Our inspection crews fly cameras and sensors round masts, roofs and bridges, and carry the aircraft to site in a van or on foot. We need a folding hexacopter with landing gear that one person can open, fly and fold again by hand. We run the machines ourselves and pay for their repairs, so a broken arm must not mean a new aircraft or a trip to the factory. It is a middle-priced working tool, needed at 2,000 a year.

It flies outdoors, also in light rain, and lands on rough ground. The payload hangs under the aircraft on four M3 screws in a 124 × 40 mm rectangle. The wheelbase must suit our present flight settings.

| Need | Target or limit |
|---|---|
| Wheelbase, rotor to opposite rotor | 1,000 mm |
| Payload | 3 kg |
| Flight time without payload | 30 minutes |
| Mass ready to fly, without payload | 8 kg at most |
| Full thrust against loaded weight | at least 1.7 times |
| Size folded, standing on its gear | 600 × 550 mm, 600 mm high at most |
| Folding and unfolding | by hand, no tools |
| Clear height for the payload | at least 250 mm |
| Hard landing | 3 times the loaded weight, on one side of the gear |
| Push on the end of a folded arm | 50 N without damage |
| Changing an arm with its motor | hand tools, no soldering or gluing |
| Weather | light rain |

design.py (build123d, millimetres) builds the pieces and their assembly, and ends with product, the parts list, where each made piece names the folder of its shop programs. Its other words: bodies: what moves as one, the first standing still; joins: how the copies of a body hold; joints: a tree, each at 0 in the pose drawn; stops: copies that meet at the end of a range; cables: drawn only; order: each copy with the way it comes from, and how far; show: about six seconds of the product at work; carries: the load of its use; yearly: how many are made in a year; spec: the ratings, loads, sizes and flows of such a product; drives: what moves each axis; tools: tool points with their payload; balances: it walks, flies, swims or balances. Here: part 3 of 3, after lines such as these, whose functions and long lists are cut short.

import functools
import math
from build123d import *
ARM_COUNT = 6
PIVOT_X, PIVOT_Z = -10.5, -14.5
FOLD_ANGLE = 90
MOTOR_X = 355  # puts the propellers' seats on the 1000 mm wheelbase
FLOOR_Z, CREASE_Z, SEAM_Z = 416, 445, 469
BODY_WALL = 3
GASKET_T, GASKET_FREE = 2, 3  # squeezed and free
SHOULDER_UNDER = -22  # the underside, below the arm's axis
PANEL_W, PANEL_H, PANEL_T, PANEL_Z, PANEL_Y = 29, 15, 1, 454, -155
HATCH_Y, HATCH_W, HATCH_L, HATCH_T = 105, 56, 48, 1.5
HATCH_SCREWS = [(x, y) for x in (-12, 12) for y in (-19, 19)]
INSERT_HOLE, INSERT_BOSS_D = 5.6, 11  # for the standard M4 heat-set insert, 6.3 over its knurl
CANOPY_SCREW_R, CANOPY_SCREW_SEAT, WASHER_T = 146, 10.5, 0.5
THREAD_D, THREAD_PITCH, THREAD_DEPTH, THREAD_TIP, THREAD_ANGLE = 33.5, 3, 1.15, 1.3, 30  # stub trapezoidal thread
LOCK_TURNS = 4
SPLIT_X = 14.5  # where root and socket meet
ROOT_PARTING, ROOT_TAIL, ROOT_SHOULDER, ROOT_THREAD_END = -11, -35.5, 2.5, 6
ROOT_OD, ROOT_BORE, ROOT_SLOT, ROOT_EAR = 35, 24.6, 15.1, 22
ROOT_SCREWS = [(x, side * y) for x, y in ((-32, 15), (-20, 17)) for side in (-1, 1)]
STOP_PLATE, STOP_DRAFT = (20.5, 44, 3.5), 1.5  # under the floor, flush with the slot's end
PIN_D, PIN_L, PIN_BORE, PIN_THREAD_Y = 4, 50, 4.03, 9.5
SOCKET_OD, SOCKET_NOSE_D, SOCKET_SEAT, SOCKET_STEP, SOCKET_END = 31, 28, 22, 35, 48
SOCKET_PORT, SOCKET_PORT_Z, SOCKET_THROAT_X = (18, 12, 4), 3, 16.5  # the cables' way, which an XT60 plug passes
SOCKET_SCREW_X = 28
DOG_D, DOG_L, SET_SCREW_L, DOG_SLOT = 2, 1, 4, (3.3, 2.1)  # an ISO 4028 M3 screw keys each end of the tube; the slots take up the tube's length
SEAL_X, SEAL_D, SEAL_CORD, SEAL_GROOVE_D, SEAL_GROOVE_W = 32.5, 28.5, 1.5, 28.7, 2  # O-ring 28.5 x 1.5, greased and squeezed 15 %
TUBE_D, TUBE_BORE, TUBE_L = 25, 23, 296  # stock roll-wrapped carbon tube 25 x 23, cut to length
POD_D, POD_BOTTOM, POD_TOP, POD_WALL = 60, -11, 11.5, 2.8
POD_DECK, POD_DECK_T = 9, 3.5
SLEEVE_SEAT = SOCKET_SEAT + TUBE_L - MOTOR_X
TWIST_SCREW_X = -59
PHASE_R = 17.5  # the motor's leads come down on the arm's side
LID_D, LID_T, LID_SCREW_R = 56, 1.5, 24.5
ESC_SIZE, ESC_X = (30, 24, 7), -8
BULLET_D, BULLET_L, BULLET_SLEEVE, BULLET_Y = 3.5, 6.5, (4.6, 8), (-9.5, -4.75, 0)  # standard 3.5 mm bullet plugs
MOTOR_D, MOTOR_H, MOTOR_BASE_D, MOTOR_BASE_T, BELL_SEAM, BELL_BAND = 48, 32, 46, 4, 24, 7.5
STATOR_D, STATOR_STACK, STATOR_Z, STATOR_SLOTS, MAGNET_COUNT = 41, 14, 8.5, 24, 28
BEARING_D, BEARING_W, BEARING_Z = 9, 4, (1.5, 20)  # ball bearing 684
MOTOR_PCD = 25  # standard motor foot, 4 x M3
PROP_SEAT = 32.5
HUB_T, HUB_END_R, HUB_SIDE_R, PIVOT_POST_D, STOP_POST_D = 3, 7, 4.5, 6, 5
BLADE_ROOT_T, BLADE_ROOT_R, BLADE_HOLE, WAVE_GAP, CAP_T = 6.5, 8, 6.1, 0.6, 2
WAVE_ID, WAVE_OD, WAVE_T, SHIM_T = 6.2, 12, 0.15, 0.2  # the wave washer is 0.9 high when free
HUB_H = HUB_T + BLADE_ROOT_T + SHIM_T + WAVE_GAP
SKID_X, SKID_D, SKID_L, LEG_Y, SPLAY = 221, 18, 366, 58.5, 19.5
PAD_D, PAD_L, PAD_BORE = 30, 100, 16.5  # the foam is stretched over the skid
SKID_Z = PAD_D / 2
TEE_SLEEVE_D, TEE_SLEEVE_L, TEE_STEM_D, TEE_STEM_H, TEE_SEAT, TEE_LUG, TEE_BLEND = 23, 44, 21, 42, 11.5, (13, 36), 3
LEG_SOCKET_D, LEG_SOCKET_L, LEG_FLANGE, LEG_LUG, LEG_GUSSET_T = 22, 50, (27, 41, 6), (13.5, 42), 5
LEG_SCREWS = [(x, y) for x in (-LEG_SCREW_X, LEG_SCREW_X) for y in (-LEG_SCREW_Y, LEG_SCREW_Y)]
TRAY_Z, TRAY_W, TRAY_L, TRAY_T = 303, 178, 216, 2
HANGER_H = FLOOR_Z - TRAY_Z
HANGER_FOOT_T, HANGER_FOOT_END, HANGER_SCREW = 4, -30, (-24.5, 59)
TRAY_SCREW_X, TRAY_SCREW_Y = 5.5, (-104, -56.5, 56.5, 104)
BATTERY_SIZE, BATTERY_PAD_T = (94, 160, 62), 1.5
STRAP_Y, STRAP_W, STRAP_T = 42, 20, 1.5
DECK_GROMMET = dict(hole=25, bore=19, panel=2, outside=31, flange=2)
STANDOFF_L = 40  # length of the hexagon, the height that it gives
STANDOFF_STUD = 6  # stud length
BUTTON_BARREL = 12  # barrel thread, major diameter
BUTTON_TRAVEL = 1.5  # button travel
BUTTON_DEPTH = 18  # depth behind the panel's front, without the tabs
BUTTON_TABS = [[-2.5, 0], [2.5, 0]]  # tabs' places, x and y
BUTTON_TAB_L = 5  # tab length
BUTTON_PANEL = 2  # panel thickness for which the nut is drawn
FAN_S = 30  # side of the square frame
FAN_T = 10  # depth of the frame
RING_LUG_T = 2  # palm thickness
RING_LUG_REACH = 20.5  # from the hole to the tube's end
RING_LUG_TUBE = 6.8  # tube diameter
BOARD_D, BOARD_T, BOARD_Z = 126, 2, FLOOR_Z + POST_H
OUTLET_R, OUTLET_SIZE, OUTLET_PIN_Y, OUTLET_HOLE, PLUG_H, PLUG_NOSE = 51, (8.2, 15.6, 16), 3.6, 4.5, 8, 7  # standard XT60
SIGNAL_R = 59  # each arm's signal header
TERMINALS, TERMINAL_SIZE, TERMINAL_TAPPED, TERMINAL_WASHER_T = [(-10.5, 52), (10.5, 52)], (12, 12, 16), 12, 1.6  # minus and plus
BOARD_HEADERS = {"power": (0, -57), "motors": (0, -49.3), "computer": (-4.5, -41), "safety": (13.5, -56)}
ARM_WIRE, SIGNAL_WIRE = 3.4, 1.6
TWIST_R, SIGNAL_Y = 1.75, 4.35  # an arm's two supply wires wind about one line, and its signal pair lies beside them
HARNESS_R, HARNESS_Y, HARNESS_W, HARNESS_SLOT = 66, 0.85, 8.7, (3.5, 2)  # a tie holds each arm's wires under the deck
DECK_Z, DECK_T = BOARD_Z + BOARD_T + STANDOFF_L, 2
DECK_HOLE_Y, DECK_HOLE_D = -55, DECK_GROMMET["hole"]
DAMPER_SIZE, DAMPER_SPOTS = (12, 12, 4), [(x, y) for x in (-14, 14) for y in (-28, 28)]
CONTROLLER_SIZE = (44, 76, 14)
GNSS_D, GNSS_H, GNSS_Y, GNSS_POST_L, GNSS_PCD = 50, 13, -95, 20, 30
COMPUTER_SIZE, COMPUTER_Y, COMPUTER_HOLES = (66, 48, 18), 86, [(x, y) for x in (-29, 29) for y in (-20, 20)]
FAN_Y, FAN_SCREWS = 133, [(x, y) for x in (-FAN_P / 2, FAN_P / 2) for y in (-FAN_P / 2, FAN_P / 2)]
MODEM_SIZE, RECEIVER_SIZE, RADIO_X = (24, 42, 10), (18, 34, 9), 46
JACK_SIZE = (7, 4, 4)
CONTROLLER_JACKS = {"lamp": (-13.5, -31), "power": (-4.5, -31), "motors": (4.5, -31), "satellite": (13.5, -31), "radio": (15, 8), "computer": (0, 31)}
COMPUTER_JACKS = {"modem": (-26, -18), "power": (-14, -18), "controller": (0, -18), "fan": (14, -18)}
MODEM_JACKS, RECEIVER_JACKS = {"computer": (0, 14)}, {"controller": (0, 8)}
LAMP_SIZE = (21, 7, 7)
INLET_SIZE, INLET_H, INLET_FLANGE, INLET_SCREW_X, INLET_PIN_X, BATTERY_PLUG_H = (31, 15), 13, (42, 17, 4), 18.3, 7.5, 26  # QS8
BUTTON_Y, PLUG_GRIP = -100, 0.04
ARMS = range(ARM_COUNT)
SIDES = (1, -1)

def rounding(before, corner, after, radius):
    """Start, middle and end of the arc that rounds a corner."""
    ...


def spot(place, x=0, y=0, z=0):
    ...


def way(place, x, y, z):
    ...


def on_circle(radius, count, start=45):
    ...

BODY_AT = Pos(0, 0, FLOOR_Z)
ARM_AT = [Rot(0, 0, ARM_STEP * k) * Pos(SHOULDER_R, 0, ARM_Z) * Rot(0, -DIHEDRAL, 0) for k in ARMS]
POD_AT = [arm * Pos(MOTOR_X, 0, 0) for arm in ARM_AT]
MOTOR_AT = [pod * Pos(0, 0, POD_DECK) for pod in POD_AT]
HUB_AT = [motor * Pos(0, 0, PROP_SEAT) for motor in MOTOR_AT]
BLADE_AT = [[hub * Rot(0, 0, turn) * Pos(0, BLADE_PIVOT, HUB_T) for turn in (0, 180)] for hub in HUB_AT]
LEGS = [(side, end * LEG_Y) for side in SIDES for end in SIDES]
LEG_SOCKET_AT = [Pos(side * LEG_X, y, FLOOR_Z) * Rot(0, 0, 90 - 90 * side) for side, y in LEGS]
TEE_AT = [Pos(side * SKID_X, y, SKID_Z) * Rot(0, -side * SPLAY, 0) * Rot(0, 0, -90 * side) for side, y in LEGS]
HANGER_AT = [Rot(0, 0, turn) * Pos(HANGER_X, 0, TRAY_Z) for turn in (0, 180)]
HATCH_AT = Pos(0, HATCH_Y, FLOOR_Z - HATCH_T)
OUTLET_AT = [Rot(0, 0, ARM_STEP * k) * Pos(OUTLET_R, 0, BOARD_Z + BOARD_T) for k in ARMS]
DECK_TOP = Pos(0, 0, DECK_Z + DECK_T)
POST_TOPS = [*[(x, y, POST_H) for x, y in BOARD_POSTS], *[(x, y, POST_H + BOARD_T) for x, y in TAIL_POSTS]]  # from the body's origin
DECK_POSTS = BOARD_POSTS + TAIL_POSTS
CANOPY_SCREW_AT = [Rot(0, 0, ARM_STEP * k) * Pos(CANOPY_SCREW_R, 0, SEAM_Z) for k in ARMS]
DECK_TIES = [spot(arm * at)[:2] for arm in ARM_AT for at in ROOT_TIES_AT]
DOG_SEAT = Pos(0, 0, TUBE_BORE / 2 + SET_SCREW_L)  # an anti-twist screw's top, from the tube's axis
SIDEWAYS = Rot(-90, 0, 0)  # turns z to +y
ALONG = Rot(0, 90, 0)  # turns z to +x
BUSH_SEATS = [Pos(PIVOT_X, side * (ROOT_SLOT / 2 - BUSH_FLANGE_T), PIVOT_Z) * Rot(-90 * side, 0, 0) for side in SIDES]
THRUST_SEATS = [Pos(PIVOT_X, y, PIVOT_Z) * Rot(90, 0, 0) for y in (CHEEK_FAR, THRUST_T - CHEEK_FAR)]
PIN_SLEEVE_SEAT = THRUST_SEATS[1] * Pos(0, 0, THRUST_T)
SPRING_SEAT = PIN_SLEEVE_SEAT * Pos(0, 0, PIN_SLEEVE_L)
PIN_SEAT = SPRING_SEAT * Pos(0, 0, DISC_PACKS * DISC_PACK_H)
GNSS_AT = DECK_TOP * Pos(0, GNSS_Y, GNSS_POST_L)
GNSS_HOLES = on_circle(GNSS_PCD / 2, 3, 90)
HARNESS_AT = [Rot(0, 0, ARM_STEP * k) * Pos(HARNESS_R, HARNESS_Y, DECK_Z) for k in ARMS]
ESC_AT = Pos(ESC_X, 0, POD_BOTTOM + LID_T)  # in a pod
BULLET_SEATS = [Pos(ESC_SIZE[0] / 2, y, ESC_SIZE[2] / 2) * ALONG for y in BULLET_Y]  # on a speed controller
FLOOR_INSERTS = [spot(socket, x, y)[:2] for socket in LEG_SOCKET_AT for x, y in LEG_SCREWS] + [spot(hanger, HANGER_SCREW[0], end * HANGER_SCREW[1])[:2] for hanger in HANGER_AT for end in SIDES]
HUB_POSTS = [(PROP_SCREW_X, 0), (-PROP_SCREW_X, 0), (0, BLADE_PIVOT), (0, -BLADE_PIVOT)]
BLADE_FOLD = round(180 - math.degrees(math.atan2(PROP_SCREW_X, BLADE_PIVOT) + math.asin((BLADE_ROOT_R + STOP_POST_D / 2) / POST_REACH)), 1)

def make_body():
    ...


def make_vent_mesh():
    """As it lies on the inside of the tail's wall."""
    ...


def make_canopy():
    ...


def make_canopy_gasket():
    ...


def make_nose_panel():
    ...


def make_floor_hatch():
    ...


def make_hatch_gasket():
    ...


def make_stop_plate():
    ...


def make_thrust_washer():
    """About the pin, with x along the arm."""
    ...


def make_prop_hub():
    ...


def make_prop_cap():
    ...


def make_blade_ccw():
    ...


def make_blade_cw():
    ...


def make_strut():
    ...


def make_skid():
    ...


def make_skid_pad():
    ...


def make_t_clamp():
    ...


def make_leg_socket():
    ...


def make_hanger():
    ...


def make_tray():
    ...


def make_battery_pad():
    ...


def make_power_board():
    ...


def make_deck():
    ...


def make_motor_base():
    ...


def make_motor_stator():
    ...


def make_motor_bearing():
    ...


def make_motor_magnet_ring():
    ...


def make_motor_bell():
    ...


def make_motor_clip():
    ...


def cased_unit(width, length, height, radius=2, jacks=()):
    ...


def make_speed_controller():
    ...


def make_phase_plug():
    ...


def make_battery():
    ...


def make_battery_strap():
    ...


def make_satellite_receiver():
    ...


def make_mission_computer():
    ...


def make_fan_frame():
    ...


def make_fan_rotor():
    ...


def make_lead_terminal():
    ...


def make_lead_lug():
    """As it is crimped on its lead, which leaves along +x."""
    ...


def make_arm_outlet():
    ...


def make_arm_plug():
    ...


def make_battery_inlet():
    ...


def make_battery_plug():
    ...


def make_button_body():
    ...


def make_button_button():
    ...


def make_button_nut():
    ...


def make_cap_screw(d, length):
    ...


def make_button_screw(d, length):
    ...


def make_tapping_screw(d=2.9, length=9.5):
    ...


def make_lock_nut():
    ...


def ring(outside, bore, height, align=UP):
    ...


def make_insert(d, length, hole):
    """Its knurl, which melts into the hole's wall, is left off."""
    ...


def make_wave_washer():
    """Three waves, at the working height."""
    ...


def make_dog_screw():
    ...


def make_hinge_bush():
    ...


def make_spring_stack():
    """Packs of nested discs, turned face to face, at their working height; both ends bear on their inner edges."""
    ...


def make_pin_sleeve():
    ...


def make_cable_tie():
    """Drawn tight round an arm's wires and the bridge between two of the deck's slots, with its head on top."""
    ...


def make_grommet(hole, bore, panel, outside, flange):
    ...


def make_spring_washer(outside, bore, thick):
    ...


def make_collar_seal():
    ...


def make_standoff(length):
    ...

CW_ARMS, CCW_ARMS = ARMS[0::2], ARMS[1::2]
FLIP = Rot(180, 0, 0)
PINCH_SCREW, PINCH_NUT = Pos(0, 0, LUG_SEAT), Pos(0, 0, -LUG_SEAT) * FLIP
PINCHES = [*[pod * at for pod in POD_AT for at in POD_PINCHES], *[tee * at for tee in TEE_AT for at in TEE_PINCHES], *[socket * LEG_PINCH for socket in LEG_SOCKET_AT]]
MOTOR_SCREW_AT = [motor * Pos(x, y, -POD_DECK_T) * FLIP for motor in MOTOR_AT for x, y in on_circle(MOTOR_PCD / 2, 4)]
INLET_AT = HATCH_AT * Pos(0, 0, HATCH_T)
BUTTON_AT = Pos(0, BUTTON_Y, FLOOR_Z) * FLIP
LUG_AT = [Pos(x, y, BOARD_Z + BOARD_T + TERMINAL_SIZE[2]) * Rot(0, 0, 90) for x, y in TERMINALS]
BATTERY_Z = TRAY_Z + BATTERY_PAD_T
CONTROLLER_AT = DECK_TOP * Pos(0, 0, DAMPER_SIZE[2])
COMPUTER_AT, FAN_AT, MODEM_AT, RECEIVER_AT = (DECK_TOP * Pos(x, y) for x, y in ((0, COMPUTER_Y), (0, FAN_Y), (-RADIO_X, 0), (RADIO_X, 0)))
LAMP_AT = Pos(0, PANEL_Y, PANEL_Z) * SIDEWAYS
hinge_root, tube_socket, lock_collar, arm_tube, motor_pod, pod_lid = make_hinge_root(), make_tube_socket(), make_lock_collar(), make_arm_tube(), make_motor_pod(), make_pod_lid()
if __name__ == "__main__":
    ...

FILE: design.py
    motor_base, stator, bearing, magnet_ring, bell, clip = make_motor_base(), make_motor_stator(), make_motor_bearing(), make_motor_magnet_ring(), make_motor_bell(), make_motor_clip()
    prop_hub, prop_cap, blade_cw, blade_ccw, wave_washer = make_prop_hub(), make_prop_cap(), make_blade_cw(), make_blade_ccw(), make_wave_washer()
    leg_socket, strut, t_clamp, skid, skid_pad, hanger, strap = make_leg_socket(), make_strut(), make_t_clamp(), make_skid(), make_skid_pad(), make_hanger(), make_battery_strap()
    speed_controller, phase_plug, outlet, plug, damper = make_speed_controller(), make_phase_plug(), make_arm_outlet(), make_arm_plug(), cased_unit(*DAMPER_SIZE, 1)
    stop_plate, hinge_bush, vent_mesh, terminal, lug = make_stop_plate(), make_hinge_bush(), make_vent_mesh(), make_lead_terminal(), make_lead_lug()
    tapping_screw, lock_nut, dog_screw, standoff = make_tapping_screw(), make_lock_nut(), make_dog_screw(), make_standoff(STANDOFF_L)
    washer, shim = ring(7, 3.2, WASHER_T), ring(WAVE_OD, PIVOT_POST_D + 0.06, SHIM_T)
    thrust_washer, pin_sleeve, spring_stack = make_thrust_washer(), make_pin_sleeve(), make_spring_stack()
    terminal_washer, receiver_post, cable_tie = make_spring_washer(9.9, 6.5, TERMINAL_WASHER_T), make_standoff(GNSS_POST_L), make_cable_tie()
    insert_m3, insert_m4, collar_seal = make_insert(3, 6, 4), make_insert(4, 8, INSERT_HOLE), make_collar_seal()
    assembly = Compound(children=[
        BODY_AT * make_body(),  # Body-1
        Pos(0, 0, SEAM_Z) * make_canopy(),  # Canopy-1
        Pos(0, 0, SEAM_Z - GASKET_T) * make_canopy_gasket(),  # Canopy gasket-1
        *[at * Pos(0, 0, CANOPY_SCREW_SEAT) * washer for at in CANOPY_SCREW_AT],  # Canopy washer
        *[at * Pos(0, 0, CANOPY_SCREW_SEAT + WASHER_T) * make_button_screw(3, 16) for at in CANOPY_SCREW_AT],  # Canopy screw
        *[BODY_AT * Rot(0, 0, turn) * vent_mesh for turn in (0, 180)],  # Vent mesh
        Pos(0, PANEL_Y, PANEL_Z) * Rot(90, 0, 0) * make_nose_panel(),  # Nose panel-1
        LAMP_AT * cased_unit(*LAMP_SIZE, 1),  # Status lamp-1
        *[Pos(x, y, FLOOR_Z) * FLIP * insert_m4 for x, y in FLOOR_INSERTS],  # Floor insert
        *[BODY_AT * Pos(*top) * insert_m3 for top in POST_TOPS],  # Board insert
        HATCH_AT * make_floor_hatch(),  # Floor hatch-1
        HATCH_AT * Pos(0, 0, HATCH_T) * make_hatch_gasket(),  # Hatch gasket-1
        *[HATCH_AT * Pos(x, y) * FLIP * tapping_screw for x, y in HATCH_SCREWS],  # Hatch screw
        INLET_AT * make_battery_inlet(),  # Battery inlet-1
        *[INLET_AT * Pos(side * INLET_SCREW_X, 0, -HATCH_T) * FLIP * make_cap_screw(2.5, 5) for side in SIDES],  # Inlet screw
        INLET_AT * Pos(0, 0, -HATCH_T - 1) * make_battery_plug(),  # Battery plug-1
        BUTTON_AT * make_button_body(),  # Safety button body-1
        BUTTON_AT * make_button_button(),  # Safety button cap-1
        BUTTON_AT * Pos(0, 0, BUTTON_PANEL - BODY_WALL) * make_button_nut(),  # Safety button nut-1
        Pos(0, 0, BOARD_Z) * make_power_board(),  # Power board-1
        *[at * outlet for at in OUTLET_AT],  # Arm outlet
        *[at * Pos(0, 0, OUTLET_SIZE[2]) * plug for at in OUTLET_AT],  # Arm plug
        *[Pos(x, y, BOARD_Z + BOARD_T) * terminal for x, y in TERMINALS],  # Lead terminal
        *[at * lug for at in LUG_AT],  # Lead lug
        *[at * Pos(0, 0, RING_LUG_T) * terminal_washer for at in LUG_AT],  # Terminal washer
        *[at * Pos(0, 0, RING_LUG_T + TERMINAL_WASHER_T) * make_cap_screw(6, 12) for at in LUG_AT],  # Terminal screw
        *[Pos(x, y, BOARD_Z + BOARD_T) * standoff for x, y in DECK_POSTS],  # Standoff
        Pos(0, 0, DECK_Z) * make_deck(),  # Deck-1
        *[DECK_TOP * Pos(x, y) * make_button_screw(3, 6) for x, y in DECK_POSTS],  # Deck screw
        *[DECK_TOP * Pos(x, y) * make_button_screw(3, 8) for x, y in DECK_TIES],  # Tie screw
        DECK_TOP * Pos(0, DECK_HOLE_Y) * make_grommet(**DECK_GROMMET),  # Deck grommet-1
        *[DECK_TOP * Pos(x, y) * damper for x, y in DAMPER_SPOTS],  # Damping pad
        CONTROLLER_AT * cased_unit(*CONTROLLER_SIZE, 4, CONTROLLER_JACKS.values()),  # Flight controller-1
        GNSS_AT * make_satellite_receiver(),  # Satellite receiver-1
        *[GNSS_AT * Pos(x, y) * FLIP * receiver_post for x, y in GNSS_HOLES],  # Receiver post
        *[GNSS_AT * Pos(x, y, -GNSS_POST_L - DECK_T) * FLIP * make_button_screw(3, 6) for x, y in GNSS_HOLES],  # Post screw
        *[at * cable_tie for at in HARNESS_AT],  # Cable tie
        COMPUTER_AT * make_mission_computer(),  # Mission computer-1
        *[COMPUTER_AT * Pos(x, y, -DECK_T) * FLIP * make_button_screw(3, 6) for x, y in COMPUTER_HOLES],  # Computer screw
        FAN_AT * make_fan_frame(),  # Fan frame-1
        FAN_AT * make_fan_rotor(),  # Fan rotor-1
        *[FAN_AT * Pos(x, y, FAN_T) * make_button_screw(3, 12) for x, y in FAN_SCREWS],  # Fan screw
        MODEM_AT * cased_unit(*MODEM_SIZE, jacks=MODEM_JACKS.values()),  # Cellular modem-1
        RECEIVER_AT * cased_unit(*RECEIVER_SIZE, jacks=RECEIVER_JACKS.values()),  # Radio receiver-1
        *[arm * hinge_root for arm in ARM_AT],  # Hinge root
        *[arm * stop_plate for arm in ARM_AT],  # Stop plate
        *[arm * Pos(x, y, SHOULDER_UNDER - STOP_PLATE[2]) * FLIP * make_button_screw(3, 12) for arm in ARM_AT for x, y in ROOT_SCREWS],  # Root screw

        *[arm * at * thrust_washer for arm in ARM_AT for at in THRUST_SEATS],  # Thrust washer
        *[arm * PIN_SLEEVE_SEAT * pin_sleeve for arm in ARM_AT],  # Pin sleeve
        *[arm * SPRING_SEAT * spring_stack for arm in ARM_AT],  # Disc spring stack
        *[arm * PIN_SEAT * make_cap_screw(PIN_D, PIN_L) for arm in ARM_AT],  # Hinge pin
        *[arm * tube_socket for arm in ARM_AT],  # Tube socket
        *[arm * at * hinge_bush for arm in ARM_AT for at in BUSH_SEATS],  # Hinge bush
        *[arm * Pos(SEAL_X, 0, 0) * ALONG * collar_seal for arm in ARM_AT],  # Collar seal
        *[arm * lock_collar for arm in ARM_AT],  # Lock collar
        *[arm * Pos(SOCKET_SEAT, 0, 0) * arm_tube for arm in ARM_AT],  # Arm tube
        *[pod * motor_pod for pod in POD_AT],  # Motor pod
        *[arm * Pos(x, 0, 0) * DOG_SEAT * dog_screw for arm in ARM_AT for x in (SOCKET_SCREW_X, MOTOR_X + TWIST_SCREW_X)],  # Anti-twist screw
        *[pod * Pos(0, 0, POD_BOTTOM) * pod_lid for pod in POD_AT],  # Pod lid
        *[pod * Pos(x, y, POD_BOTTOM) * FLIP * tapping_screw for pod in POD_AT for x, y in on_circle(LID_SCREW_R, 4)],  # Lid screw
        *[pod * ESC_AT * speed_controller for pod in POD_AT],  # Speed controller
        *[pod * ESC_AT * at * phase_plug for pod in POD_AT for at in BULLET_SEATS],  # Phase plug
        *[motor * motor_base for motor in MOTOR_AT],  # Motor base
        *[motor * stator for motor in MOTOR_AT],  # Motor stator
        *[motor * Pos(0, 0, z) * bearing for motor in MOTOR_AT for z in BEARING_Z],  # Motor bearing
        *[motor * bell for motor in MOTOR_AT],  # Motor bell
        *[motor * magnet_ring for motor in MOTOR_AT],  # Motor magnet ring
        *[motor * Pos(0, 0, BEARING_Z[0] - 0.63) * clip for motor in MOTOR_AT],  # Motor clip
        *[at * washer for at in MOTOR_SCREW_AT],  # Motor washer
        *[at * Pos(0, 0, WASHER_T) * make_button_screw(3, 8) for at in MOTOR_SCREW_AT],  # Motor screw
        *[hub * prop_hub for hub in HUB_AT],  # Prop hub
        *[at * blade_cw for k in CW_ARMS for at in BLADE_AT[k]],  # Blade CW
        *[at * blade_ccw for k in CCW_ARMS for at in BLADE_AT[k]],  # Blade CCW
        *[at * Pos(0, 0, BLADE_ROOT_T) * shim for pair in BLADE_AT for at in pair],  # Blade shim
        *[at * Pos(0, 0, BLADE_ROOT_T + SHIM_T) * wave_washer for pair in BLADE_AT for at in pair],  # Wave washer
        *[hub * Pos(0, 0, HUB_H) * prop_cap for hub in HUB_AT],  # Prop cap
        *[hub * Pos(x, y, HUB_H + CAP_T) * make_cap_screw(3, 18) for hub in HUB_AT for x, y in HUB_POSTS[:2]],  # Hub screw
        *[hub * Pos(x, y, HUB_H + CAP_T) * make_cap_screw(3, 8) for hub in HUB_AT for x, y in HUB_POSTS[2:]],  # Blade screw
        *[at * leg_socket for at in LEG_SOCKET_AT],  # Leg socket
        *[at * Pos(x, y, -LEG_FLANGE[2] - 0.06) * FLIP * make_button_screw(4, 16) for at in LEG_SOCKET_AT for x, y in LEG_SCREWS],  # Leg screw
        *[at * Pos(0, 0, TEE_SEAT) * strut for at in TEE_AT],  # Strut
        *[at * t_clamp for at in TEE_AT],  # T-clamp
        *[Pos(side * SKID_X, -SKID_L / 2, SKID_Z) * SIDEWAYS * skid for side in SIDES],  # Skid
        *[Pos(side * SKID_X, y, SKID_Z) * SIDEWAYS * skid_pad for side in SIDES for y in (SKID_L / 2 - PAD_L, -SKID_L / 2)],  # Skid pad
        *[at * PINCH_SCREW * make_cap_screw(3, 12) for at in PINCHES],  # Pinch screw
        *[at * PINCH_NUT * lock_nut for at in PINCHES],  # Pinch nut
        *[at * hanger for at in HANGER_AT],  # Hanger
        *[at * Pos(HANGER_SCREW[0], end * HANGER_SCREW[1], HANGER_H - HANGER_FOOT_T - 0.03) * FLIP * make_button_screw(4, 12) for at in HANGER_AT for end in SIDES],  # Hanger screw
        Pos(0, 0, TRAY_Z - TRAY_T) * make_tray(),  # Tray-1
        *[at * Pos(TRAY_SCREW_X, y, -TRAY_T) * FLIP * tapping_screw for at in HANGER_AT for y in TRAY_SCREW_Y],  # Tray screw
        Pos(0, 0, TRAY_Z) * make_battery_pad(),  # Battery pad-1
        Pos(0, 0, BATTERY_Z) * make_battery(),  # Battery-1
        *[Pos(0, end * STRAP_Y, TRAY_Z - TRAY_T) * strap for end in SIDES],  # Battery strap
    ])


# ================================ Product ================================
def copies(name, first, count=1):
    """count copies of a piece, from the first-th set on."""
    return [f"{name}-{first * count + i + 1}" for i in range(count)]


def one(name, k=0):
    return f"{name}-{k + 1}"


def blades(k):
    return copies("Blade CW" if k in CW_ARMS else "Blade CCW", k // 2, 2)


def tapped(d, pitch, start, end, male=False):
    return {"male": male, "d": d, "pitch": pitch, "from": list(start), "to": list(end)}


def made(folder, material, finish, **more):
    return {"folder": folder, "material": material, "finish": finish, **more}


def unit(name, material, finish, grams, **more):
    return {"bought": name, "material": material, "finish": finish, "grams": grams, **more}


def standard(name, finish="blackened stainless steel"):
    return {"bought": name, "finish": finish}


NYLON, BLACK = "PA6-GF30", "#2b2b2d plastic"
MOTOR = "brushless outrunner motor 4114, 340 KV, 25.2 V, 30 A, shaft 4"
ARM_CONNECTOR = "XT60 connector pair, 30 A, 60 A peak"
FAN = "axial fan 30 x 30 x 10, 12 V, 7 m3/h"
BUTTON = "panel push button 12 mm, latching, flush, 2 A"
pieces = {
    "Body": made("body", NYLON, BLACK),
    "Canopy": made("canopy", "ASA", "white plastic"),
    "Canopy gasket": made("canopy_gasket", "foam", "black foam"),
    "Nose panel": made("nose_panel", "PC", "#55585c plastic"),
    "Floor hatch": made("floor_hatch", "aluminium 5052-H32", "black anodised"),
    "Hatch gasket": made("hatch_gasket", "foam", "black foam"),
    "Power board": made("power_board", "FR4", "green"),
    "Deck": made("deck", "aluminium 6061-T6", "black anodised"),
    "Hinge root": made("hinge_root", "aluminium A380", "black paint", threads=[tapped(PIN_D, 0.7, (PIVOT_X, PIN_THREAD_Y, PIVOT_Z), (PIVOT_X, ROOT_EAR, PIVOT_Z))]),
    "Tube socket": made("tube_socket", "aluminium A380", "black paint"),
    "Stop plate": made("stop_plate", "aluminium A380", "black paint"),
    "Thrust washer": made("thrust_washer", "stainless steel 304", "stainless steel"),
    "Lock collar": made("lock_collar", NYLON, BLACK),
    "Motor pod": made("motor_pod", NYLON, BLACK),
    "Pod lid": made("pod_lid", "aluminium 5052-H32", "black anodised"),
    "Prop hub": made("prop_hub", "aluminium 6061-T6", "black anodised"),
    "Prop cap": made("prop_cap", "aluminium 5052-H32", "black anodised"),
    # The blades are weighed and paired to 0.02 g, and each propeller is balanced on a mandrel by scraping the heavier blade's belly
    "Blade CW": made("blade_cw", NYLON, "#454547 plastic"),
    "Blade CCW": made("blade_ccw", NYLON, "#454547 plastic"),
    "Leg socket": made("leg_socket", NYLON, BLACK),
    "Strut": made("strut", "aluminium 6061-T6", "black anodised"),
    "T-clamp": made("t_clamp", NYLON, BLACK),
    "Skid": made("skid", "aluminium 6061-T6", "black anodised"),
    "Skid pad": made("skid_pad", "foam", "black foam"),
    "Hanger": made("hanger", NYLON, BLACK),
    "Tray": made("tray", "aluminium 6061-T6", "black anodised"),
    "Battery pad": made("battery_pad", "rubber EPDM", "black rubber"),
    "Arm tube": unit(f"roll-wrapped carbon fibre tube 25 x 23, {TUBE_L} long", "carbon fibre epoxy", "#1e1e20 plastic", 35),  # the tube's maker cuts and slots it to order
    "Motor base": unit(MOTOR, "aluminium 7075", "black anodised", 19, threads=[tapped(3, 0.5, (x, y, 0), (x, y, MOTOR_BASE_T)) for x, y in on_circle(MOTOR_PCD / 2, 4)]),
    "Motor stator": unit(MOTOR, "copper on silicon steel", "copper", 88),
    "Motor bearing": unit(MOTOR, "bearing steel", "steel", 1),
    "Motor bell": unit(MOTOR, "aluminium and steel", "black anodised", 22, threads=[tapped(3, 0.5, (x, y, PROP_SEAT), (x, y, PROP_SEAT - 7)) for x, y in HUB_POSTS[:2]]),
    "Motor magnet ring": unit(MOTOR, "steel and neodymium magnets", "blackened steel", 50),
    "Motor clip": unit(MOTOR, "spring steel", "blackened steel", 0.1),
    "Speed controller": unit("brushless speed controller 40 A, 60 A peak, 25.2 V, potted, with three 3.5 mm bullet sockets, on thermal tape", "potted circuit board", "black plastic", 14),
    "Phase plug": unit("gold bullet plug 3.5 mm, 40 A, sleeved", "brass", "black plastic", 0.8),
    "Battery": unit("lithium polymer battery 6S 22.2 V 22 Ah 5C, 10C peak, high-energy cells, 245 Wh/kg, with protection board, 125 A slow fuse and thermistor", "lithium polymer cells", "#333335 plastic", 1990),
    "Battery strap": unit("hook-and-loop battery strap 20 x 400", "nylon webbing", "black fabric", 9, flexible=True),
    "Battery inlet": unit("QS8 panel socket, 8 mm contacts, 110 A, 180 A peak", "nylon and brass", "black plastic", 24, threads=[tapped(2.5, 0.45, (side * INLET_SCREW_X, 0, 0), (side * INLET_SCREW_X, 0, 4)) for side in SIDES]),
    "Battery plug": unit("QS8-S anti-spark plug, 8 mm contacts, 110 A, 180 A peak", "nylon and brass", "black plastic", 26),
    "Lead terminal": unit("power terminal post M6 for circuit boards, 12 x 12 x 16, nine solder pins, 180 A", "brass", "tin", 17, threads=[tapped(6, 1, (0, 0, TERMINAL_SIZE[2]), (0, 0, TERMINAL_SIZE[2] - TERMINAL_TAPPED))]),
    "Lead lug": unit("tubular cable lug for 8 AWG and an M6 screw, as crimped", "copper, tinned", "tin", 3.6),
    "Arm outlet": unit(ARM_CONNECTOR + ", board socket", "nylon and brass", "yellow plastic", 4),
    "Arm plug": unit(ARM_CONNECTOR + ", cable plug", "nylon and brass", "yellow plastic", 5),
    "Flight controller": unit("flight controller 5 V 2.5 W, with gyroscopes, accelerometers and barometer", "cased circuit board", "dark grey plastic", 60),
    "Damping pad": unit("self-adhesive damping foam pad 12 x 12 x 4", "foam", "grey foam", 0.2),
    "Satellite receiver": unit("GNSS receiver with compass 5 V 0.5 W", "cased circuit board", "black plastic", 33, threads=[tapped(3, 0.5, (x, y, 0), (x, y, STANDOFF_STUD + 1)) for x, y in GNSS_HOLES]),
    "Mission computer": unit("mission computer 12 V 10 W, in a finned case, on thermal paste", "aluminium cased circuit board", "grey anodised", 110, threads=[tapped(3, 0.5, (x, y, 0), (x, y, 6)) for x, y in COMPUTER_HOLES]),
    "Fan frame": unit(FAN, "pbt, glass-filled", "black plastic", 5.2),
    "Fan rotor": unit(FAN, "pbt, glass-filled, on a steel ring magnet", "dark grey plastic", 3.6),
    "Cellular modem": unit("LTE modem 5 V 2 W with built-in aerial for mounting on metal", "cased circuit board", "black plastic", 22),
    "Radio receiver": unit("2.4 GHz control and telemetry receiver 5 V 0.5 W, with a built-in aerial for mounting on metal", "cased circuit board", "black plastic", 12),
    "Status lamp": unit("RGB LED status module 5 V 0.3 W", "cased circuit board", "white plastic", 2),
    "Safety button body": unit(BUTTON, "stainless steel 304", "stainless steel", 5, threads=[tapped(BUTTON_BARREL, 0.75, (0, 0, 0), (0, 0, -12), True)]),
    "Safety button cap": unit(BUTTON, "stainless steel 304", "stainless steel", 0.8),
    "Safety button nut": unit(BUTTON, "nickel brass", "nickel", 1.1, threads=[tapped(BUTTON_BARREL, 0.75, (0, 0, -BUTTON_PANEL), (0, 0, -BUTTON_PANEL - 3))]),
    "Standoff": unit("male-female hexagon standoff M3 x 40 + 6, 5.5 across flats, brass", "brass", "brass", 8.9, threads=[tapped(3, 0.5, (0, 0, 0), (0, 0, -6), True), tapped(3, 0.5, (0, 0, STANDOFF_L), (0, 0, STANDOFF_L - 6))]),
    "Receiver post": unit("male-female hexagon standoff M3 x 20 + 6, 5.5 across flats, brass", "brass", "brass", 4.4, threads=[tapped(3, 0.5, (0, 0, 0), (0, 0, -6), True), tapped(3, 0.5, (0, 0, GNSS_POST_L), (0, 0, GNSS_POST_L - 6))]),
    "Cable tie": unit("cable tie 2.5 x 100, nylon, 80 N", "pa66", "black plastic", 0.3, flexible=True),
    "Deck grommet": unit("rubber grommet for a 25 mm hole, 25 x 19, 2 mm panel", "rubber", "black rubber", 2.99, flexible=True),
    "Vent mesh": unit("self-adhesive water-repellent vent mesh 55 x 19", "polyester fabric", "black fabric", 0.2, flexible=True),
    "Wave washer": unit("wave spring washer 6 x 12 x 0.15, for 6 mm shaft, 25 N", "spring steel", "bright steel", 0.1, flexible=True),
    "Blade shim": unit("shim ring 6 x 12 x 0.2, steel, DIN 988", "steel strip, cold rolled", "steel", 0.133),
    "Hinge bush": unit("flanged plain bush 4 x 5.5 x 6, flange 9.5, plastic", "glass-filled pa66 without lubricant", "dark grey plastic", 0.15),
    "Pin sleeve": unit("thin-walled guide bush 4 x 6 x 10, hardened and ground", "stainless steel 420", "stainless steel", 1.2),
    "Disc spring stack": unit("disc spring stack, 12 of DIN 2093 A, 8 x 4.2 x 0.4, nested in threes, 630 N", "spring steel 51CrV4", "zinc flake, dark grey", 1.3, flexible=True),  # its twelve discs are drawn as one piece
    "Terminal washer": unit("spring lock washer M6, DIN 7980, square section, 6.1 x 9.9 x 1.6", "zinc steel", "zinc steel", 0.55),
    # The hinge pin has a nylon locking patch 7 to 15 from its tip, where the far ear's thread grips it, so that it can be set again; every other screw that goes into metal without a lock nut, but for the canopy, deck and tie screws, is set with medium threadlocker. Neither is listed
    "Hinge pin": standard(f"ISO4762 M{PIN_D}x{PIN_L}", "stainless steel"),
    "Collar seal": standard(f"ORING {SEAL_D}x{SEAL_CORD}", "black rubber"),
    "Canopy screw": standard("ISO7380 M3x16", "stainless steel"),  # tightened to 0.15 N m above the drag of a dry nylon patch, because liquid threadlocker cracks ASA; the patch is not listed
    "Canopy washer": standard("NYLON M3", "white plastic"),
    "Root screw": standard("ISO7380 M3x12"),
    "Motor screw": standard("ISO7380 M3x8"),
    "Motor washer": standard("ISO7089 M3", "stainless steel"),
    # The deck comes off at each change of an arm, so its screws lock by dry patches
    "Deck screw": unit("button head screw M3 x 6, ISO 7380, with dry nylon patch", "stainless steel", "blackened stainless steel", 0.53, threads=[tapped(3, 0.5, (0, 0, 0), (0, 0, -6), True)]),
    "Tie screw": unit("button head screw M3 x 8, ISO 7380, with dry nylon patch", "stainless steel", "blackened stainless steel", 0.64, threads=[tapped(3, 0.5, (0, 0, 0), (0, 0, -8), True)]),
    "Computer screw": standard("ISO7380 M3x6"),
    "Post screw": standard("ISO7380 M3x6", "stainless steel"),
    "Fan screw": standard("ISO7380 M3x12"),
    "Terminal screw": standard("ISO4762 M6x12", "stainless steel"),
    "Leg screw": standard("ISO7380 M4x16"),
    "Hanger screw": standard("ISO7380 M4x12"),
    "Hub screw": standard("ISO4762 M3x18", "stainless steel"),
    "Blade screw": standard("ISO4762 M3x8", "stainless steel"),
    "Inlet screw": standard("ISO4762 M2.5x5"),
    "Pinch screw": standard("ISO4762 M3x12", "stainless steel"),
    "Pinch nut": standard("ISO10511 M3", "stainless steel"),
    "Anti-twist screw": unit("set screw with dog point M3 x 4, ISO 4028", "stainless steel", "blackened stainless steel", 0.16, threads=[tapped(3, 0.5, (0, 0, 0), (0, 0, DOG_L - SET_SCREW_L), True)]),
    "Lid screw": standard("TAPPING 2.9x9.5"),
    "Hatch screw": standard("TAPPING 2.9x9.5"),
    "Tray screw": standard("TAPPING 2.9x9.5"),
    "Floor insert": unit("knurled heat-set insert M4 x 8, 6.3 over the knurl, for a 5.6 hole", "brass", "brass", 1.1, threads=[tapped(4, 0.7, (0, 0, 0), (0, 0, -8))]),
    "Board insert": standard("INSERT M3x6", "brass"),
}

bodies, joints, stops, drives = {"frame": ["Body-1"]}, [], [], []
joins = [["Nose panel-1", "Body-1", "glue"], ["Status lamp-1", "Nose panel-1", "glue"]]
joins += [["Battery plug-1", "Battery inlet-1", "press"]]  # it and the arms' and motors' plugs are held by their sprung contacts, and pull out by hand
joins += [[name, "Body-1", "press"] for name in copies("Floor insert", 0, len(FLOOR_INSERTS)) + copies("Board insert", 0, len(DECK_POSTS))]  # knurled, and melted in with a hot tip
# Gaskets, meshes, pads, radios and speed controllers stick on by adhesive tape, not by glue
joins += [[name, "Body-1", "glue"] for name in ("Canopy gasket-1", "Hatch gasket-1", *copies("Vent mesh", 0, 2))] + [["Battery pad-1", "Tray-1", "glue"]]
joins += [[pad, other, "glue"] for pad in copies("Damping pad", 0, len(DAMPER_SPOTS)) for other in ("Deck-1", "Flight controller-1")]
joins += [[one(name), "Deck-1", "glue"] for name in ("Cellular modem", "Radio receiver")]
joins += [[tie, "Deck-1", "tie"] for tie in copies("Cable tie", 0, ARM_COUNT)]
joins += [[name, "Power board-1", "solder"] for name in copies("Lead terminal", 0, 2)]
joins += [[strap, other, "tie"] for strap in copies("Battery strap", 0, 2) for other in ("Battery-1", "Battery pad-1")]  # they go through the tray's slots and close by hook and loop
for i in range(len(LEGS)):
    joins += [[one("Leg socket", i), one("Strut", i), "clamp"], [one("T-clamp", i), one("Strut", i), "clamp"], [one("T-clamp", i), one("Skid", i // 2), "clamp"]]
    joins += [[one("Skid pad", i), one("Skid", i // 2), "press"]]  # stretched on
for k in ARMS:
    n, arm = k + 1, ARM_AT[k]
    bodies[f"arm {n}"] = [*[one(name, k) for name in ("Tube socket", "Collar seal", "Arm tube", "Motor pod", "Pod lid", "Speed controller", "Motor base", "Motor stator")],
                          *[c for name, count in (("Hinge bush", 2), ("Anti-twist screw", 2), ("Phase plug", 3), ("Pinch screw", 2), ("Pinch nut", 2), ("Lid screw", 4), ("Motor screw", 4), ("Motor washer", 4), ("Motor bearing", 2)) for c in copies(name, k, count)]]
    bodies[f"collar {n}"] = [one("Lock collar", k)]
    bodies[f"rotor {n}"] = [*[one(name, k) for name in ("Motor bell", "Motor magnet ring", "Motor clip", "Prop hub", "Prop cap")], *[c for name in ("Hub screw", "Blade screw", "Wave washer", "Blade shim") for c in copies(name, k, 2)]]
    joins += [[one("Arm tube", k), one("Tube socket", k), "glue"], *[[bush, one("Tube socket", k), "press"] for bush in copies("Hinge bush", k, 2)], [one("Motor pod", k), one("Arm tube", k), "clamp"],
              [one("Speed controller", k), one("Pod lid", k), "glue"], *[[bullet, one("Speed controller", k), "press"] for bullet in copies("Phase plug", k, 3)],
              [one("Arm outlet", k), "Power board-1", "solder"], [one("Arm plug", k), one("Arm outlet", k), "press"]]
    # In flight the collar draws socket and root together. Unlocked, the arm is braked by its bushes' flanges, on which the disc springs press the thrust washers with 520 N:
    # 2 x 0.3 x 3.55 mm x 520 N = 1.1 N m, 3 N at the motor. From 0.9 N m on, an arm that is let go comes to rest short of its stop; 0.05 of wear takes 0.1 N m
    joints += [
        {"name": f"fold {n}", "type": "hinge", "on": "frame", "moves": f"arm {n}", "at": spot(arm, PIVOT_X, 0, PIVOT_Z), "axis": way(arm, 0, 1, 0), "range": [0, FOLD_ANGLE],
         "after": {f"lock {n}": 360 * LOCK_TURNS}, "holds_by": [one("Hinge bush", 2 * k + 1), one("Thrust washer", 2 * k + 1)]},
        {"name": f"lock {n}", "type": "screw", "on": f"arm {n}", "moves": f"collar {n}", "at": spot(arm, SPLIT_X), "axis": way(arm, 1, 0, 0), "pitch": THREAD_PITCH, "range": [0, 360 * LOCK_TURNS], "comes_out": True},  # it rides on the arm, but its thread runs on the root
        {"name": f"rotor {n}", "type": "hinge", "on": f"arm {n}", "moves": f"rotor {n}", "at": spot(MOTOR_AT[k]), "axis": way(arm, 0, 0, 1)}]
    stops += [{"joint": f"fold {n}", "at": 0, "between": [one("Tube socket", k), one("Hinge root", k)]}, {"joint": f"fold {n}", "at": FOLD_ANGLE, "between": [one("Tube socket", k), one("Stop plate", k)]}]
    # 340 rpm/V gives 0.028 N m/A: 16 A continuously, 29 A at the peak. At 6200 rpm the propeller takes 0.65 N m, 24 A at 21 V, and lifts 32 N
    drives.append({"joint": f"rotor {n}", "by": [one("Motor stator", k), one("Motor bell", k)], "rated": 0.45, "peak": 0.8, "speed": 37200, "brake": False})
    for letter, name, at, washer in zip("ab", blades(k), BLADE_AT[k], copies("Wave washer", k, 2)):
        bodies[f"blade {n}{letter}"] = [name]
        joints.append({"name": f"blade {n}{letter}", "type": "hinge", "on": f"rotor {n}", "moves": f"blade {n}{letter}", "at": spot(at), "axis": way(arm, 0, 0, 1), "range": [-BLADE_FOLD, BLADE_FOLD], "holds_by": [washer, name]})  # the washer presses on the blade through its shim
        stops += [{"joint": f"blade {n}{letter}", "at": side * BLADE_FOLD, "between": [name, one("Prop hub", k)]} for side in SIDES]
bodies["button"], bodies["fan"] = ["Safety button cap-1"], ["Fan rotor-1"]
joints.append({"name": "fan", "type": "hinge", "on": "frame", "moves": "fan", "at": spot(FAN_AT), "axis": [0, 0, 1]})
joints.append({"name": "safety", "type": "slide", "on": "frame", "moves": "button", "at": spot(BUTTON_AT), "axis": [0, 0, 1], "range": [0, BUTTON_TRAVEL]})


def run(body, place, corners, radius):
    """Points and directions along straight runs between corners, with each corner rounded."""
    points = [Vector(c) for c in corners]
    marks = [(points[0], points[1] - points[0])]
    for before, corner, after in zip(points, points[1:], points[2:]):
        start, _, end = rounding(before, corner, after, radius)
        marks += [(start, corner - before), (end, after - corner)]
    marks.append((points[-1], points[-1] - points[-2]))
    marks = [m for i, m in enumerate(marks) if i == len(marks) - 1 or (marks[i + 1][0] - m[0]).length > 0.3]
    return [[body, spot(place, *p), way(place, *d.normalized())] for p, d in marks]


def twist(body, place, corners, radius, turns, aside):
    """As run, for a wire that starts to the left of the corners' line by aside and winds round it."""
    line, count = FilletPolyline(*corners, radius=radius).wire(), max(round(6 * turns), 16)

    def point(share):
        left, angle = Vector(0, 0, 1).cross(line % share).normalized(), -2 * math.pi * turns * share
        return line @ share + (left * math.cos(angle) + (line % share).cross(left) * math.sin(angle)) * aside

    heading = lambda share: (point(min(share + 0.001, 1)) - point(max(share - 0.001, 0))).normalized()
    return [[body, spot(place, *point(i / count)), way(place, *heading(i / count))] for i in range(count + 1)]


def cable(d, colour, *runs):
    return {"d": d, "finish": f"{colour} rubber", "through": [mark for marks in runs for mark in marks]}


def loom(d, colour, *corners):
    return cable(d, colour, run("frame", Pos(), corners, 3.1 * d))


def jack(place, size, at):
    """The floor of a socket in the top of a unit."""
    return spot(place, *at, size[2] - JACK_SIZE[2])


def arch(colour, start, end, d=None):
    """A loop from one upright socket to another."""
    return loom(d or LOOM_WIRE, colour, start, (*start[:2], ARCH_Z), (*end[:2], ARCH_Z), end)


def riser(header, hole):
    """From a header on the board up through the deck's grommet."""
    return [(*BOARD_HEADERS[header], board_top), (*BOARD_HEADERS[header], board_top + 14), (*hole, DECK_Z - 8)]


# Rails, all from the battery, 22.2 V (25.2 V full): 56 A hovering with the payload, 96 A at the drives' rating, and 175 A for seconds:
#   motor rail: battery and its 125 A slow fuse - two 8 AWG leads - QS8-S plug and inlet - two 8 AWG leads with ring lugs - power board and its seven 1 milliohm 3 W shunts -
#     a 40 A fuse and an XT60 outlet for each arm - two 14 AWG wires in the arm, 29 A at the peak - speed controller, 40 A - three 16 AWG phase leads with bullet plugs - motor
#   5 V, 3 A: 2 A fuse - step-down converter on the board - power loom - flight controller, which feeds the satellite receiver, the radio receiver and the lamp
#   12 V, 3 A: 3 A fuse - step-down converter on the board - mission computer, which feeds the modem and the fan
# Signals: flight controller - motor loom - gate on the board - a twisted pair in each arm - speed controller; current and voltage go back by the power loom. Both looms' plugs latch.
# The gate passes the six signals unless the safety button is latched in, which stops the motors whatever the flight controller does. An open lead or plug of the button stops nothing in flight:
#   the flight controller reads the button by the motor loom, and arms only after it has seen it pressed and let out, which proves the lead.
#   The radio's motor cut is a command to the flight controller, and a lost link starts its return home. The QS8-S plug isolates. The motors have no brakes and no encoders.
# Each speed controller's potting holds its supply leads, which are twisted, so that their field doesn't reach the compass, and run in one braided sleeve; their plugs pass pod, tube, socket and root.
#   A tie holds them behind the plugs, and a bow beyond it holds about 24 mm of slack, of which folding takes 17. The phase leads' loop lets the pod's lid down by 30.
#   What field is left at the compass comes from the battery's fixed leads, and the flight controller takes it off by the board's current signal.
# A loom or a twisted pair, with its small plugs, is drawn as one cable
MAIN_WIRE, PHASE_WIRE, LOOM_WIRE = 5.5, 2.4, 2.5  # cables
WIRE_Z, ESC_WIRE_Z, PHASE_Z, PHASE_LOOP, ARCH_Z = 4.5, -5, 2, 12.5, 498
SLACK_BOW, BOW_R, ARM_TWISTS = 42, 14.5, (2, 5)  # the turns of an arm's supply wires: in the bow and in the tube
board_top, deck_top = BOARD_Z + BOARD_T, DECK_Z + DECK_T
controller = {name: jack(CONTROLLER_AT, CONTROLLER_SIZE, at) for name, at in CONTROLLER_JACKS.items()}
computer = {name: jack(COMPUTER_AT, COMPUTER_SIZE, at) for name, at in COMPUTER_JACKS.items()}
receiver = {name: jack(RECEIVER_AT, RECEIVER_SIZE, at) for name, at in RECEIVER_JACKS.items()}
cables = []
for at, x, colour in zip(LUG_AT, (-INLET_PIN_X, INLET_PIN_X), ("black", "red")):
    lead_z, crimp = BATTERY_Z + 40, spot(at, RING_LUG_REACH, 0, RING_LUG_TUBE / 2)
    cables += [loom(MAIN_WIRE, colour, (x, BATTERY_SIZE[1] / 2, lead_z), (x, HATCH_Y, lead_z), (x, HATCH_Y, FLOOR_Z - HATCH_T - 1 - BATTERY_PLUG_H)),
               cable(MAIN_WIRE, colour, run("frame", Pos(), [(x, HATCH_Y, FLOOR_Z + INLET_H), (x, HATCH_Y, crimp[2]), crimp], 3.02 * MAIN_WIRE))]
for k in ARMS:
    plug_top, esc_in = OUTLET_SIZE[2] + PLUG_H, ESC_X - ESC_SIZE[0] / 2
    tie_x, tie_z, (root_x, _, root_z) = HARNESS_R - OUTLET_R, DECK_Z - board_top - TWIST_R, spot(OUTLET_AT[k].inverse() * ARM_AT[k], ROOT_PARTING - 11, 0, WIRE_Z)
    slack = [(tie_x + 5, 0, tie_z - 1), (tie_x + 14, 0, tie_z - 3), ((tie_x + root_x) / 2 + 2, SLACK_BOW, (tie_z + root_z) / 2), (root_x - 10, 0, root_z - 1), (root_x, 0, root_z)]
    along = [(SPLIT_X - MOTOR_X, 0, SOCKET_PORT_Z), (-130, 0, SOCKET_PORT_Z), (-60, 0, ESC_WIRE_Z), (SLEEVE_SEAT - 5, 0, ESC_WIRE_Z)]
    for start, y, d, colour in (((0, OUTLET_PIN_Y, plug_top), TWIST_R, ARM_WIRE, "red"), ((0, -OUTLET_PIN_Y, plug_top), -TWIST_R, ARM_WIRE, "black"), ((SIGNAL_R - OUTLET_R, 0, 0), SIGNAL_Y, SIGNAL_WIRE, "white")):
        turns = ARM_TWISTS if d == ARM_WIRE else (0, 0)
        rise = run("frame", OUTLET_AT[k], [start, (start[0], y, tie_z), (tie_x, y, tie_z)], 3.1 * d)
        bow, tube = twist("frame", OUTLET_AT[k], slack, BOW_R, turns[0], y), twist(f"arm {k + 1}", POD_AT[k], along, 100, turns[1], y)
        cables.append(cable(d, colour, rise, bow[1:], tube, [[f"arm {k + 1}", spot(POD_AT[k], esc_in, y, ESC_WIRE_Z), way(POD_AT[k], 1, 0, 0)]]))
    for seat, rise, colour in zip(BULLET_SEATS, (-3, 0, 3), ("blue", "yellow", "black")):
        x, y, z = spot(ESC_AT * seat, 0, 0, BULLET_SLEEVE[1])
        loop = [(x, y, z), (x + 8, y, z), (x + 8, y + PHASE_LOOP, PHASE_Z), (5, y + PHASE_LOOP, PHASE_Z), (-7, rise, PHASE_Z), (-PHASE_R - 0.5, rise, PHASE_Z), (-PHASE_R - 0.5, rise, POD_DECK + STATOR_Z - 3)]
        cables.append(cable(PHASE_WIRE, colour, run(f"arm {k + 1}", POD_AT[k], loop, 3.05 * PHASE_WIRE)))
over = lambda end: [(*end[:2], ARCH_Z), end]
beside, gnss_x, gnss_z, fan_edge = -CONTROLLER_SIZE[0] / 2 - 5, controller["satellite"][0], deck_top + GNSS_POST_L + GNSS_H / 2, FAN_Y - FAN_S / 2
cables += [
    loom(LOOM_WIRE, "red", *riser("power", (0, -60)), (0, -60, ARCH_Z), *over(controller["power"])),
    arch("white", (*BOARD_HEADERS["motors"], board_top), controller["motors"]),
    loom(LOOM_WIRE, "red", *riser("computer", (-5, -53)), (-5, -53, deck_top + 12), (beside, -53, deck_top + 12), (beside, 25, deck_top + 12), (computer["power"][0], 50, ARCH_Z), *over(computer["power"])),
    loom(LOOM_WIRE, "black", (gnss_x, GNSS_Y + math.sqrt(GNSS_D ** 2 / 4 - gnss_x ** 2), gnss_z), (*controller["satellite"][:2], gnss_z), controller["satellite"]),
    arch("black", controller["computer"], computer["controller"]),
    arch("black", controller["radio"], receiver["controller"]),
    arch("black", computer["modem"], jack(MODEM_AT, MODEM_SIZE, MODEM_JACKS["computer"])),
    loom(SIGNAL_WIRE, "red", (0, fan_edge, deck_top + 1), (0, fan_edge - 5.2, deck_top + 1), (0, fan_edge - 5.2, ARCH_Z - 5), (*computer["fan"][:2], ARCH_Z - 5), computer["fan"]),
    loom(SIGNAL_WIRE, "black", (0, PANEL_Y + LAMP_SIZE[2], PANEL_Z), (0, -132, PANEL_Z), (0, -132, deck_top + 6), (controller["lamp"][0], -62, deck_top + 6), (controller["lamp"][0], -62, ARCH_Z), *over(controller["lamp"])),
]
for x, y in BUTTON_TABS:
    header = (BOARD_HEADERS["safety"][0] + math.copysign(1, x), BOARD_HEADERS["safety"][1])
    cables.append(loom(SIGNAL_WIRE, "green", (x, BUTTON_Y, FLOOR_Z + BUTTON_DEPTH + BUTTON_TAB_L), (x, BUTTON_Y, board_top + 19), (*header, board_top + 19), (*header, board_top)))


def put(names, toward, travel, place=Pos()):
    return {"put": [names] if isinstance(names, str) else names, "from": way(place, *toward), "travel": travel}


def pinch(i):
    return [put(one("Pinch nut", i), (0, 0, -1), 12, PINCHES[i]), put(one("Pinch screw", i), (0, 0, 1), 20, PINCHES[i])]


def group(name, first, *steps):
    return {"group": name, "steps": [{"put": [first]}, *steps]}


ABOVE, BELOW = (0, 0, 1), (0, 0, -1)
tee_pinch, leg_pinch = 2 * ARM_COUNT, 2 * ARM_COUNT + 2 * len(LEGS)
order = [{"put": ["Body-1"]}, put(copies("Floor insert", 0, len(FLOOR_INSERTS)), BELOW, 15), put(copies("Board insert", 0, len(DECK_POSTS)), ABOVE, 60),
         *[{"put": [one("Vent mesh", i)], "path": [[0, -5 * end, 0], [0, 0, 60]]} for i, end in enumerate(SIDES)], put("Hatch gasket-1", BELOW, 10),
         group("lamp", "Nose panel-1", put("Status lamp-1", (0, 1, 0), 15)), put("@lamp", (0, -1, 0), 20)]
for k in ARMS:
    order += [{"put": [one("Hinge root", k)], "path": [way(ARM_AT[k], -21, 0, 0.4), [0, 0, 70]]}, put(one("Stop plate", k), BELOW, 10, ARM_AT[k]), put(copies("Root screw", k, 4), BELOW, 20, ARM_AT[k])]
order += [put(copies("Leg socket", 0, 4), BELOW, 20), put(copies("Leg screw", 0, 16), BELOW, 70),
          *[{"put": [one("Hanger", i)], "path": [way(at, -30, 0, 0), [0, 0, -130]]} for i, at in enumerate(HANGER_AT)], put(copies("Hanger screw", 0, 4), BELOW, 130),
          group("hatch", "Floor hatch-1", put("Battery inlet-1", ABOVE, 15), put(copies("Inlet screw", 0, 2), BELOW, 15)),
          put("@hatch", BELOW, 130), put(copies("Hatch screw", 0, 4), BELOW, 130),
          put(["Safety button body-1", "Safety button cap-1"], BELOW, 30), put("Safety button nut-1", ABOVE, 55),
          group("board", "Power board-1", put([*copies("Arm outlet", 0, ARM_COUNT), *copies("Lead terminal", 0, 2)], ABOVE, 15)), put("@board", ABOVE, 60), put(copies("Standoff", 0, len(DECK_POSTS)), ABOVE, 60),
          *[put(copies(name, 0, 2), ABOVE, 40) for name in ("Lead lug", "Terminal washer", "Terminal screw")]]  # the inlet comes with its leads, and their lugs pass the hatch's opening

for k in ARMS:
    n, arm = k + 1, ARM_AT[k]
    motor = [*[one(name, k) for name in ("Motor base", "Motor stator", "Motor bell", "Motor magnet ring", "Motor clip")], *copies("Motor bearing", k, 2)]
    socket_screw, pod_screw = copies("Anti-twist screw", k, 2)
    # The pod is wired and run on the bench; its sleeved leads, plugs and all, follow a draw wire through the tube. In service the arm comes off whole, by its collar, pin and plugs
    order += [group(f"lid {n}", one("Pod lid", k), put(one("Speed controller", k), ABOVE, 15, arm), *[put(bullet, (1, 0, 0), 25, arm) for bullet in copies("Phase plug", k, 3)]),
              group(f"pod {n}", one("Motor pod", k), put(motor, ABOVE, 20, arm), put(copies("Motor washer", k, 4), BELOW, 30, arm), put(copies("Motor screw", k, 4), BELOW, 35, arm),
                    put(f"@lid {n}", BELOW, 25, arm), put(copies("Lid screw", k, 4), BELOW, 25, arm)),
              group(f"arm {n}", one("Tube socket", k), *[put(bush, ABOVE, 20, arm * at) for bush, at in zip(copies("Hinge bush", k, 2), BUSH_SEATS)],
                    put(one("Arm tube", k), (1, 0, 0), 40, arm), put(socket_screw, ABOVE, 10, arm), put(one("Collar seal", k), (1, 0, 0), TUBE_L, arm)),
              *[{"put": [washer], "path": [way(arm, 0, -4 * side, 0), way(arm, 45, 0, 0)]} for washer, side in zip(copies("Thrust washer", k, 2), SIDES)], put(f"@arm {n}", (1, 0, 0), 40, arm),
              group(f"pin {n}", one("Hinge pin", k), *[put(one(name, k), (0, 1, 0), PIN_L, arm) for name in ("Disc spring stack", "Pin sleeve")]), put(f"@pin {n}", (0, -1, 0), 62, arm),
              {"put": [one("Lock collar", k)], "path": [way(arm, LOCK_TURNS * THREAD_PITCH, 0, 0), way(arm, TUBE_L + 15, 0, 0)], "lead": THREAD_PITCH, "at": spot(arm)},
              put(f"@pod {n}", (1, 0, 0), 50, arm), put(pod_screw, ABOVE, 10, arm), *pinch(2 * k), *pinch(2 * k + 1)]
order.append(put(copies("Arm plug", 0, ARM_COUNT), ABOVE, 40))
for i, side in enumerate(SIDES):
    legs = (2 * i, 2 * i + 1)
    # The struts set the T-clamps' places and angles; the clamps are drawn tight last
    order += [*[step for leg in legs for step in (put(one("Strut", leg), BELOW, 55, TEE_AT[leg]), *pinch(leg_pinch + leg), put(one("T-clamp", leg), BELOW, 45, TEE_AT[leg]))],
              put(one("Skid", i), (0, 1, 0), SKID_L), *[step for j in range(4) for step in pinch(tee_pinch + 4 * i + j)],
              *[put(one("Skid pad", leg), (0, LEGS[leg][1] / LEG_Y, 0), PAD_L + 10) for leg in legs]]
order += [group("tray", "Tray-1", put("Battery pad-1", ABOVE, 10)), put("@tray", BELOW, 20), put(copies("Tray screw", 0, 8), BELOW, 20),
          group("compass", "Satellite receiver-1", put(copies("Receiver post", 0, len(GNSS_HOLES)), BELOW, 15)),
          group("deck", "Deck-1", put(["Deck grommet-1", *copies("Damping pad", 0, 4), "Mission computer-1", "Cellular modem-1", "Radio receiver-1"], ABOVE, 25),
                put("@compass", ABOVE, 25), put(copies("Post screw", 0, len(GNSS_HOLES)), BELOW, 15),
                put(copies("Computer screw", 0, 4), BELOW, 15), put(["Fan frame-1", "Fan rotor-1"], ABOVE, 25), put(copies("Fan screw", 0, 4), ABOVE, 25), put("Flight controller-1", ABOVE, 25)),
          put("@deck", ABOVE, 30), put([*copies("Deck screw", 0, len(DECK_POSTS)), *copies("Tie screw", 0, len(DECK_TIES))], ABOVE, 35), {"put": copies("Cable tie", 0, ARM_COUNT), "in_place": "tied"},
          put("Canopy gasket-1", ABOVE, 40), put("Canopy-1", ABOVE, 50), put(copies("Canopy washer", 0, ARM_COUNT), ABOVE, 15), put(copies("Canopy screw", 0, ARM_COUNT), ABOVE, 30)]
for k in ARMS:
    n, arm = k + 1, ARM_AT[k]
    order += [group(f"propeller {n}", one("Prop hub", k), put(blades(k), ABOVE, 20, arm), *[put(copies(name, k, 2), ABOVE, 10, arm) for name in ("Blade shim", "Wave washer")],
                    put(one("Prop cap", k), ABOVE, 10, arm), put(copies("Blade screw", k, 2), ABOVE, 15, arm)),
              put(f"@propeller {n}", ABOVE, 20, arm), put(copies("Hub screw", k, 2), ABOVE, 25, arm)]
order += [put("Battery-1", (0, -1, 0), 200), {"put": copies("Battery strap", 0, 2), "in_place": "threaded"}, {"put": ["Battery plug-1"], "path": [[0, 0, -15], [0, 80, 0]]}]


def each(joint, value):
    return {joint.format(k + 1): value for k in ARMS}


def spin(turns):
    return {**{f"rotor {k + 1}": 360 * turns * (-1 if k in CW_ARMS else 1) for k in ARMS}, "fan": 360 * turns}


show = [
    {"move": spin(4), "seconds": 2, "steady": True},
    {"move": {**each("blade {}a", 80), **each("blade {}b", -80), **each("lock {}", 360 * LOCK_TURNS)}, "seconds": 0.8},
    {"move": each("fold {}", FOLD_ANGLE), "seconds": 1},
    {"move": each("fold {}", 0), "seconds": 1},
    {"move": {**each("blade {}a", 0), **each("blade {}b", 0), **each("lock {}", 0)}, "seconds": 0.8},
    {"move": spin(7), "seconds": 1.5, "steady": True},
]

product = {
    "name": "Folding hexacopter, 1000 mm wheelbase",
    "yearly": 2000,
    "pieces": pieces,
    "bodies": bodies,
    "joins": joins,
    "joints": joints,
    "stops": stops,
    "drives": drives,
    "tools": [{"on": "Tray-1", "at": [0, 0, TRAY_Z - TRAY_T], "payload_kg": 3}],
    "balances": True,  # it flies
    "cables": cables,
    "order": order,
    "show": show,
    "carries": [{"on": ["Tray-1"], "newtons": 30}],
    "spec": {"grams": 7500, "volts": 22.2, "watts": 1245},
}
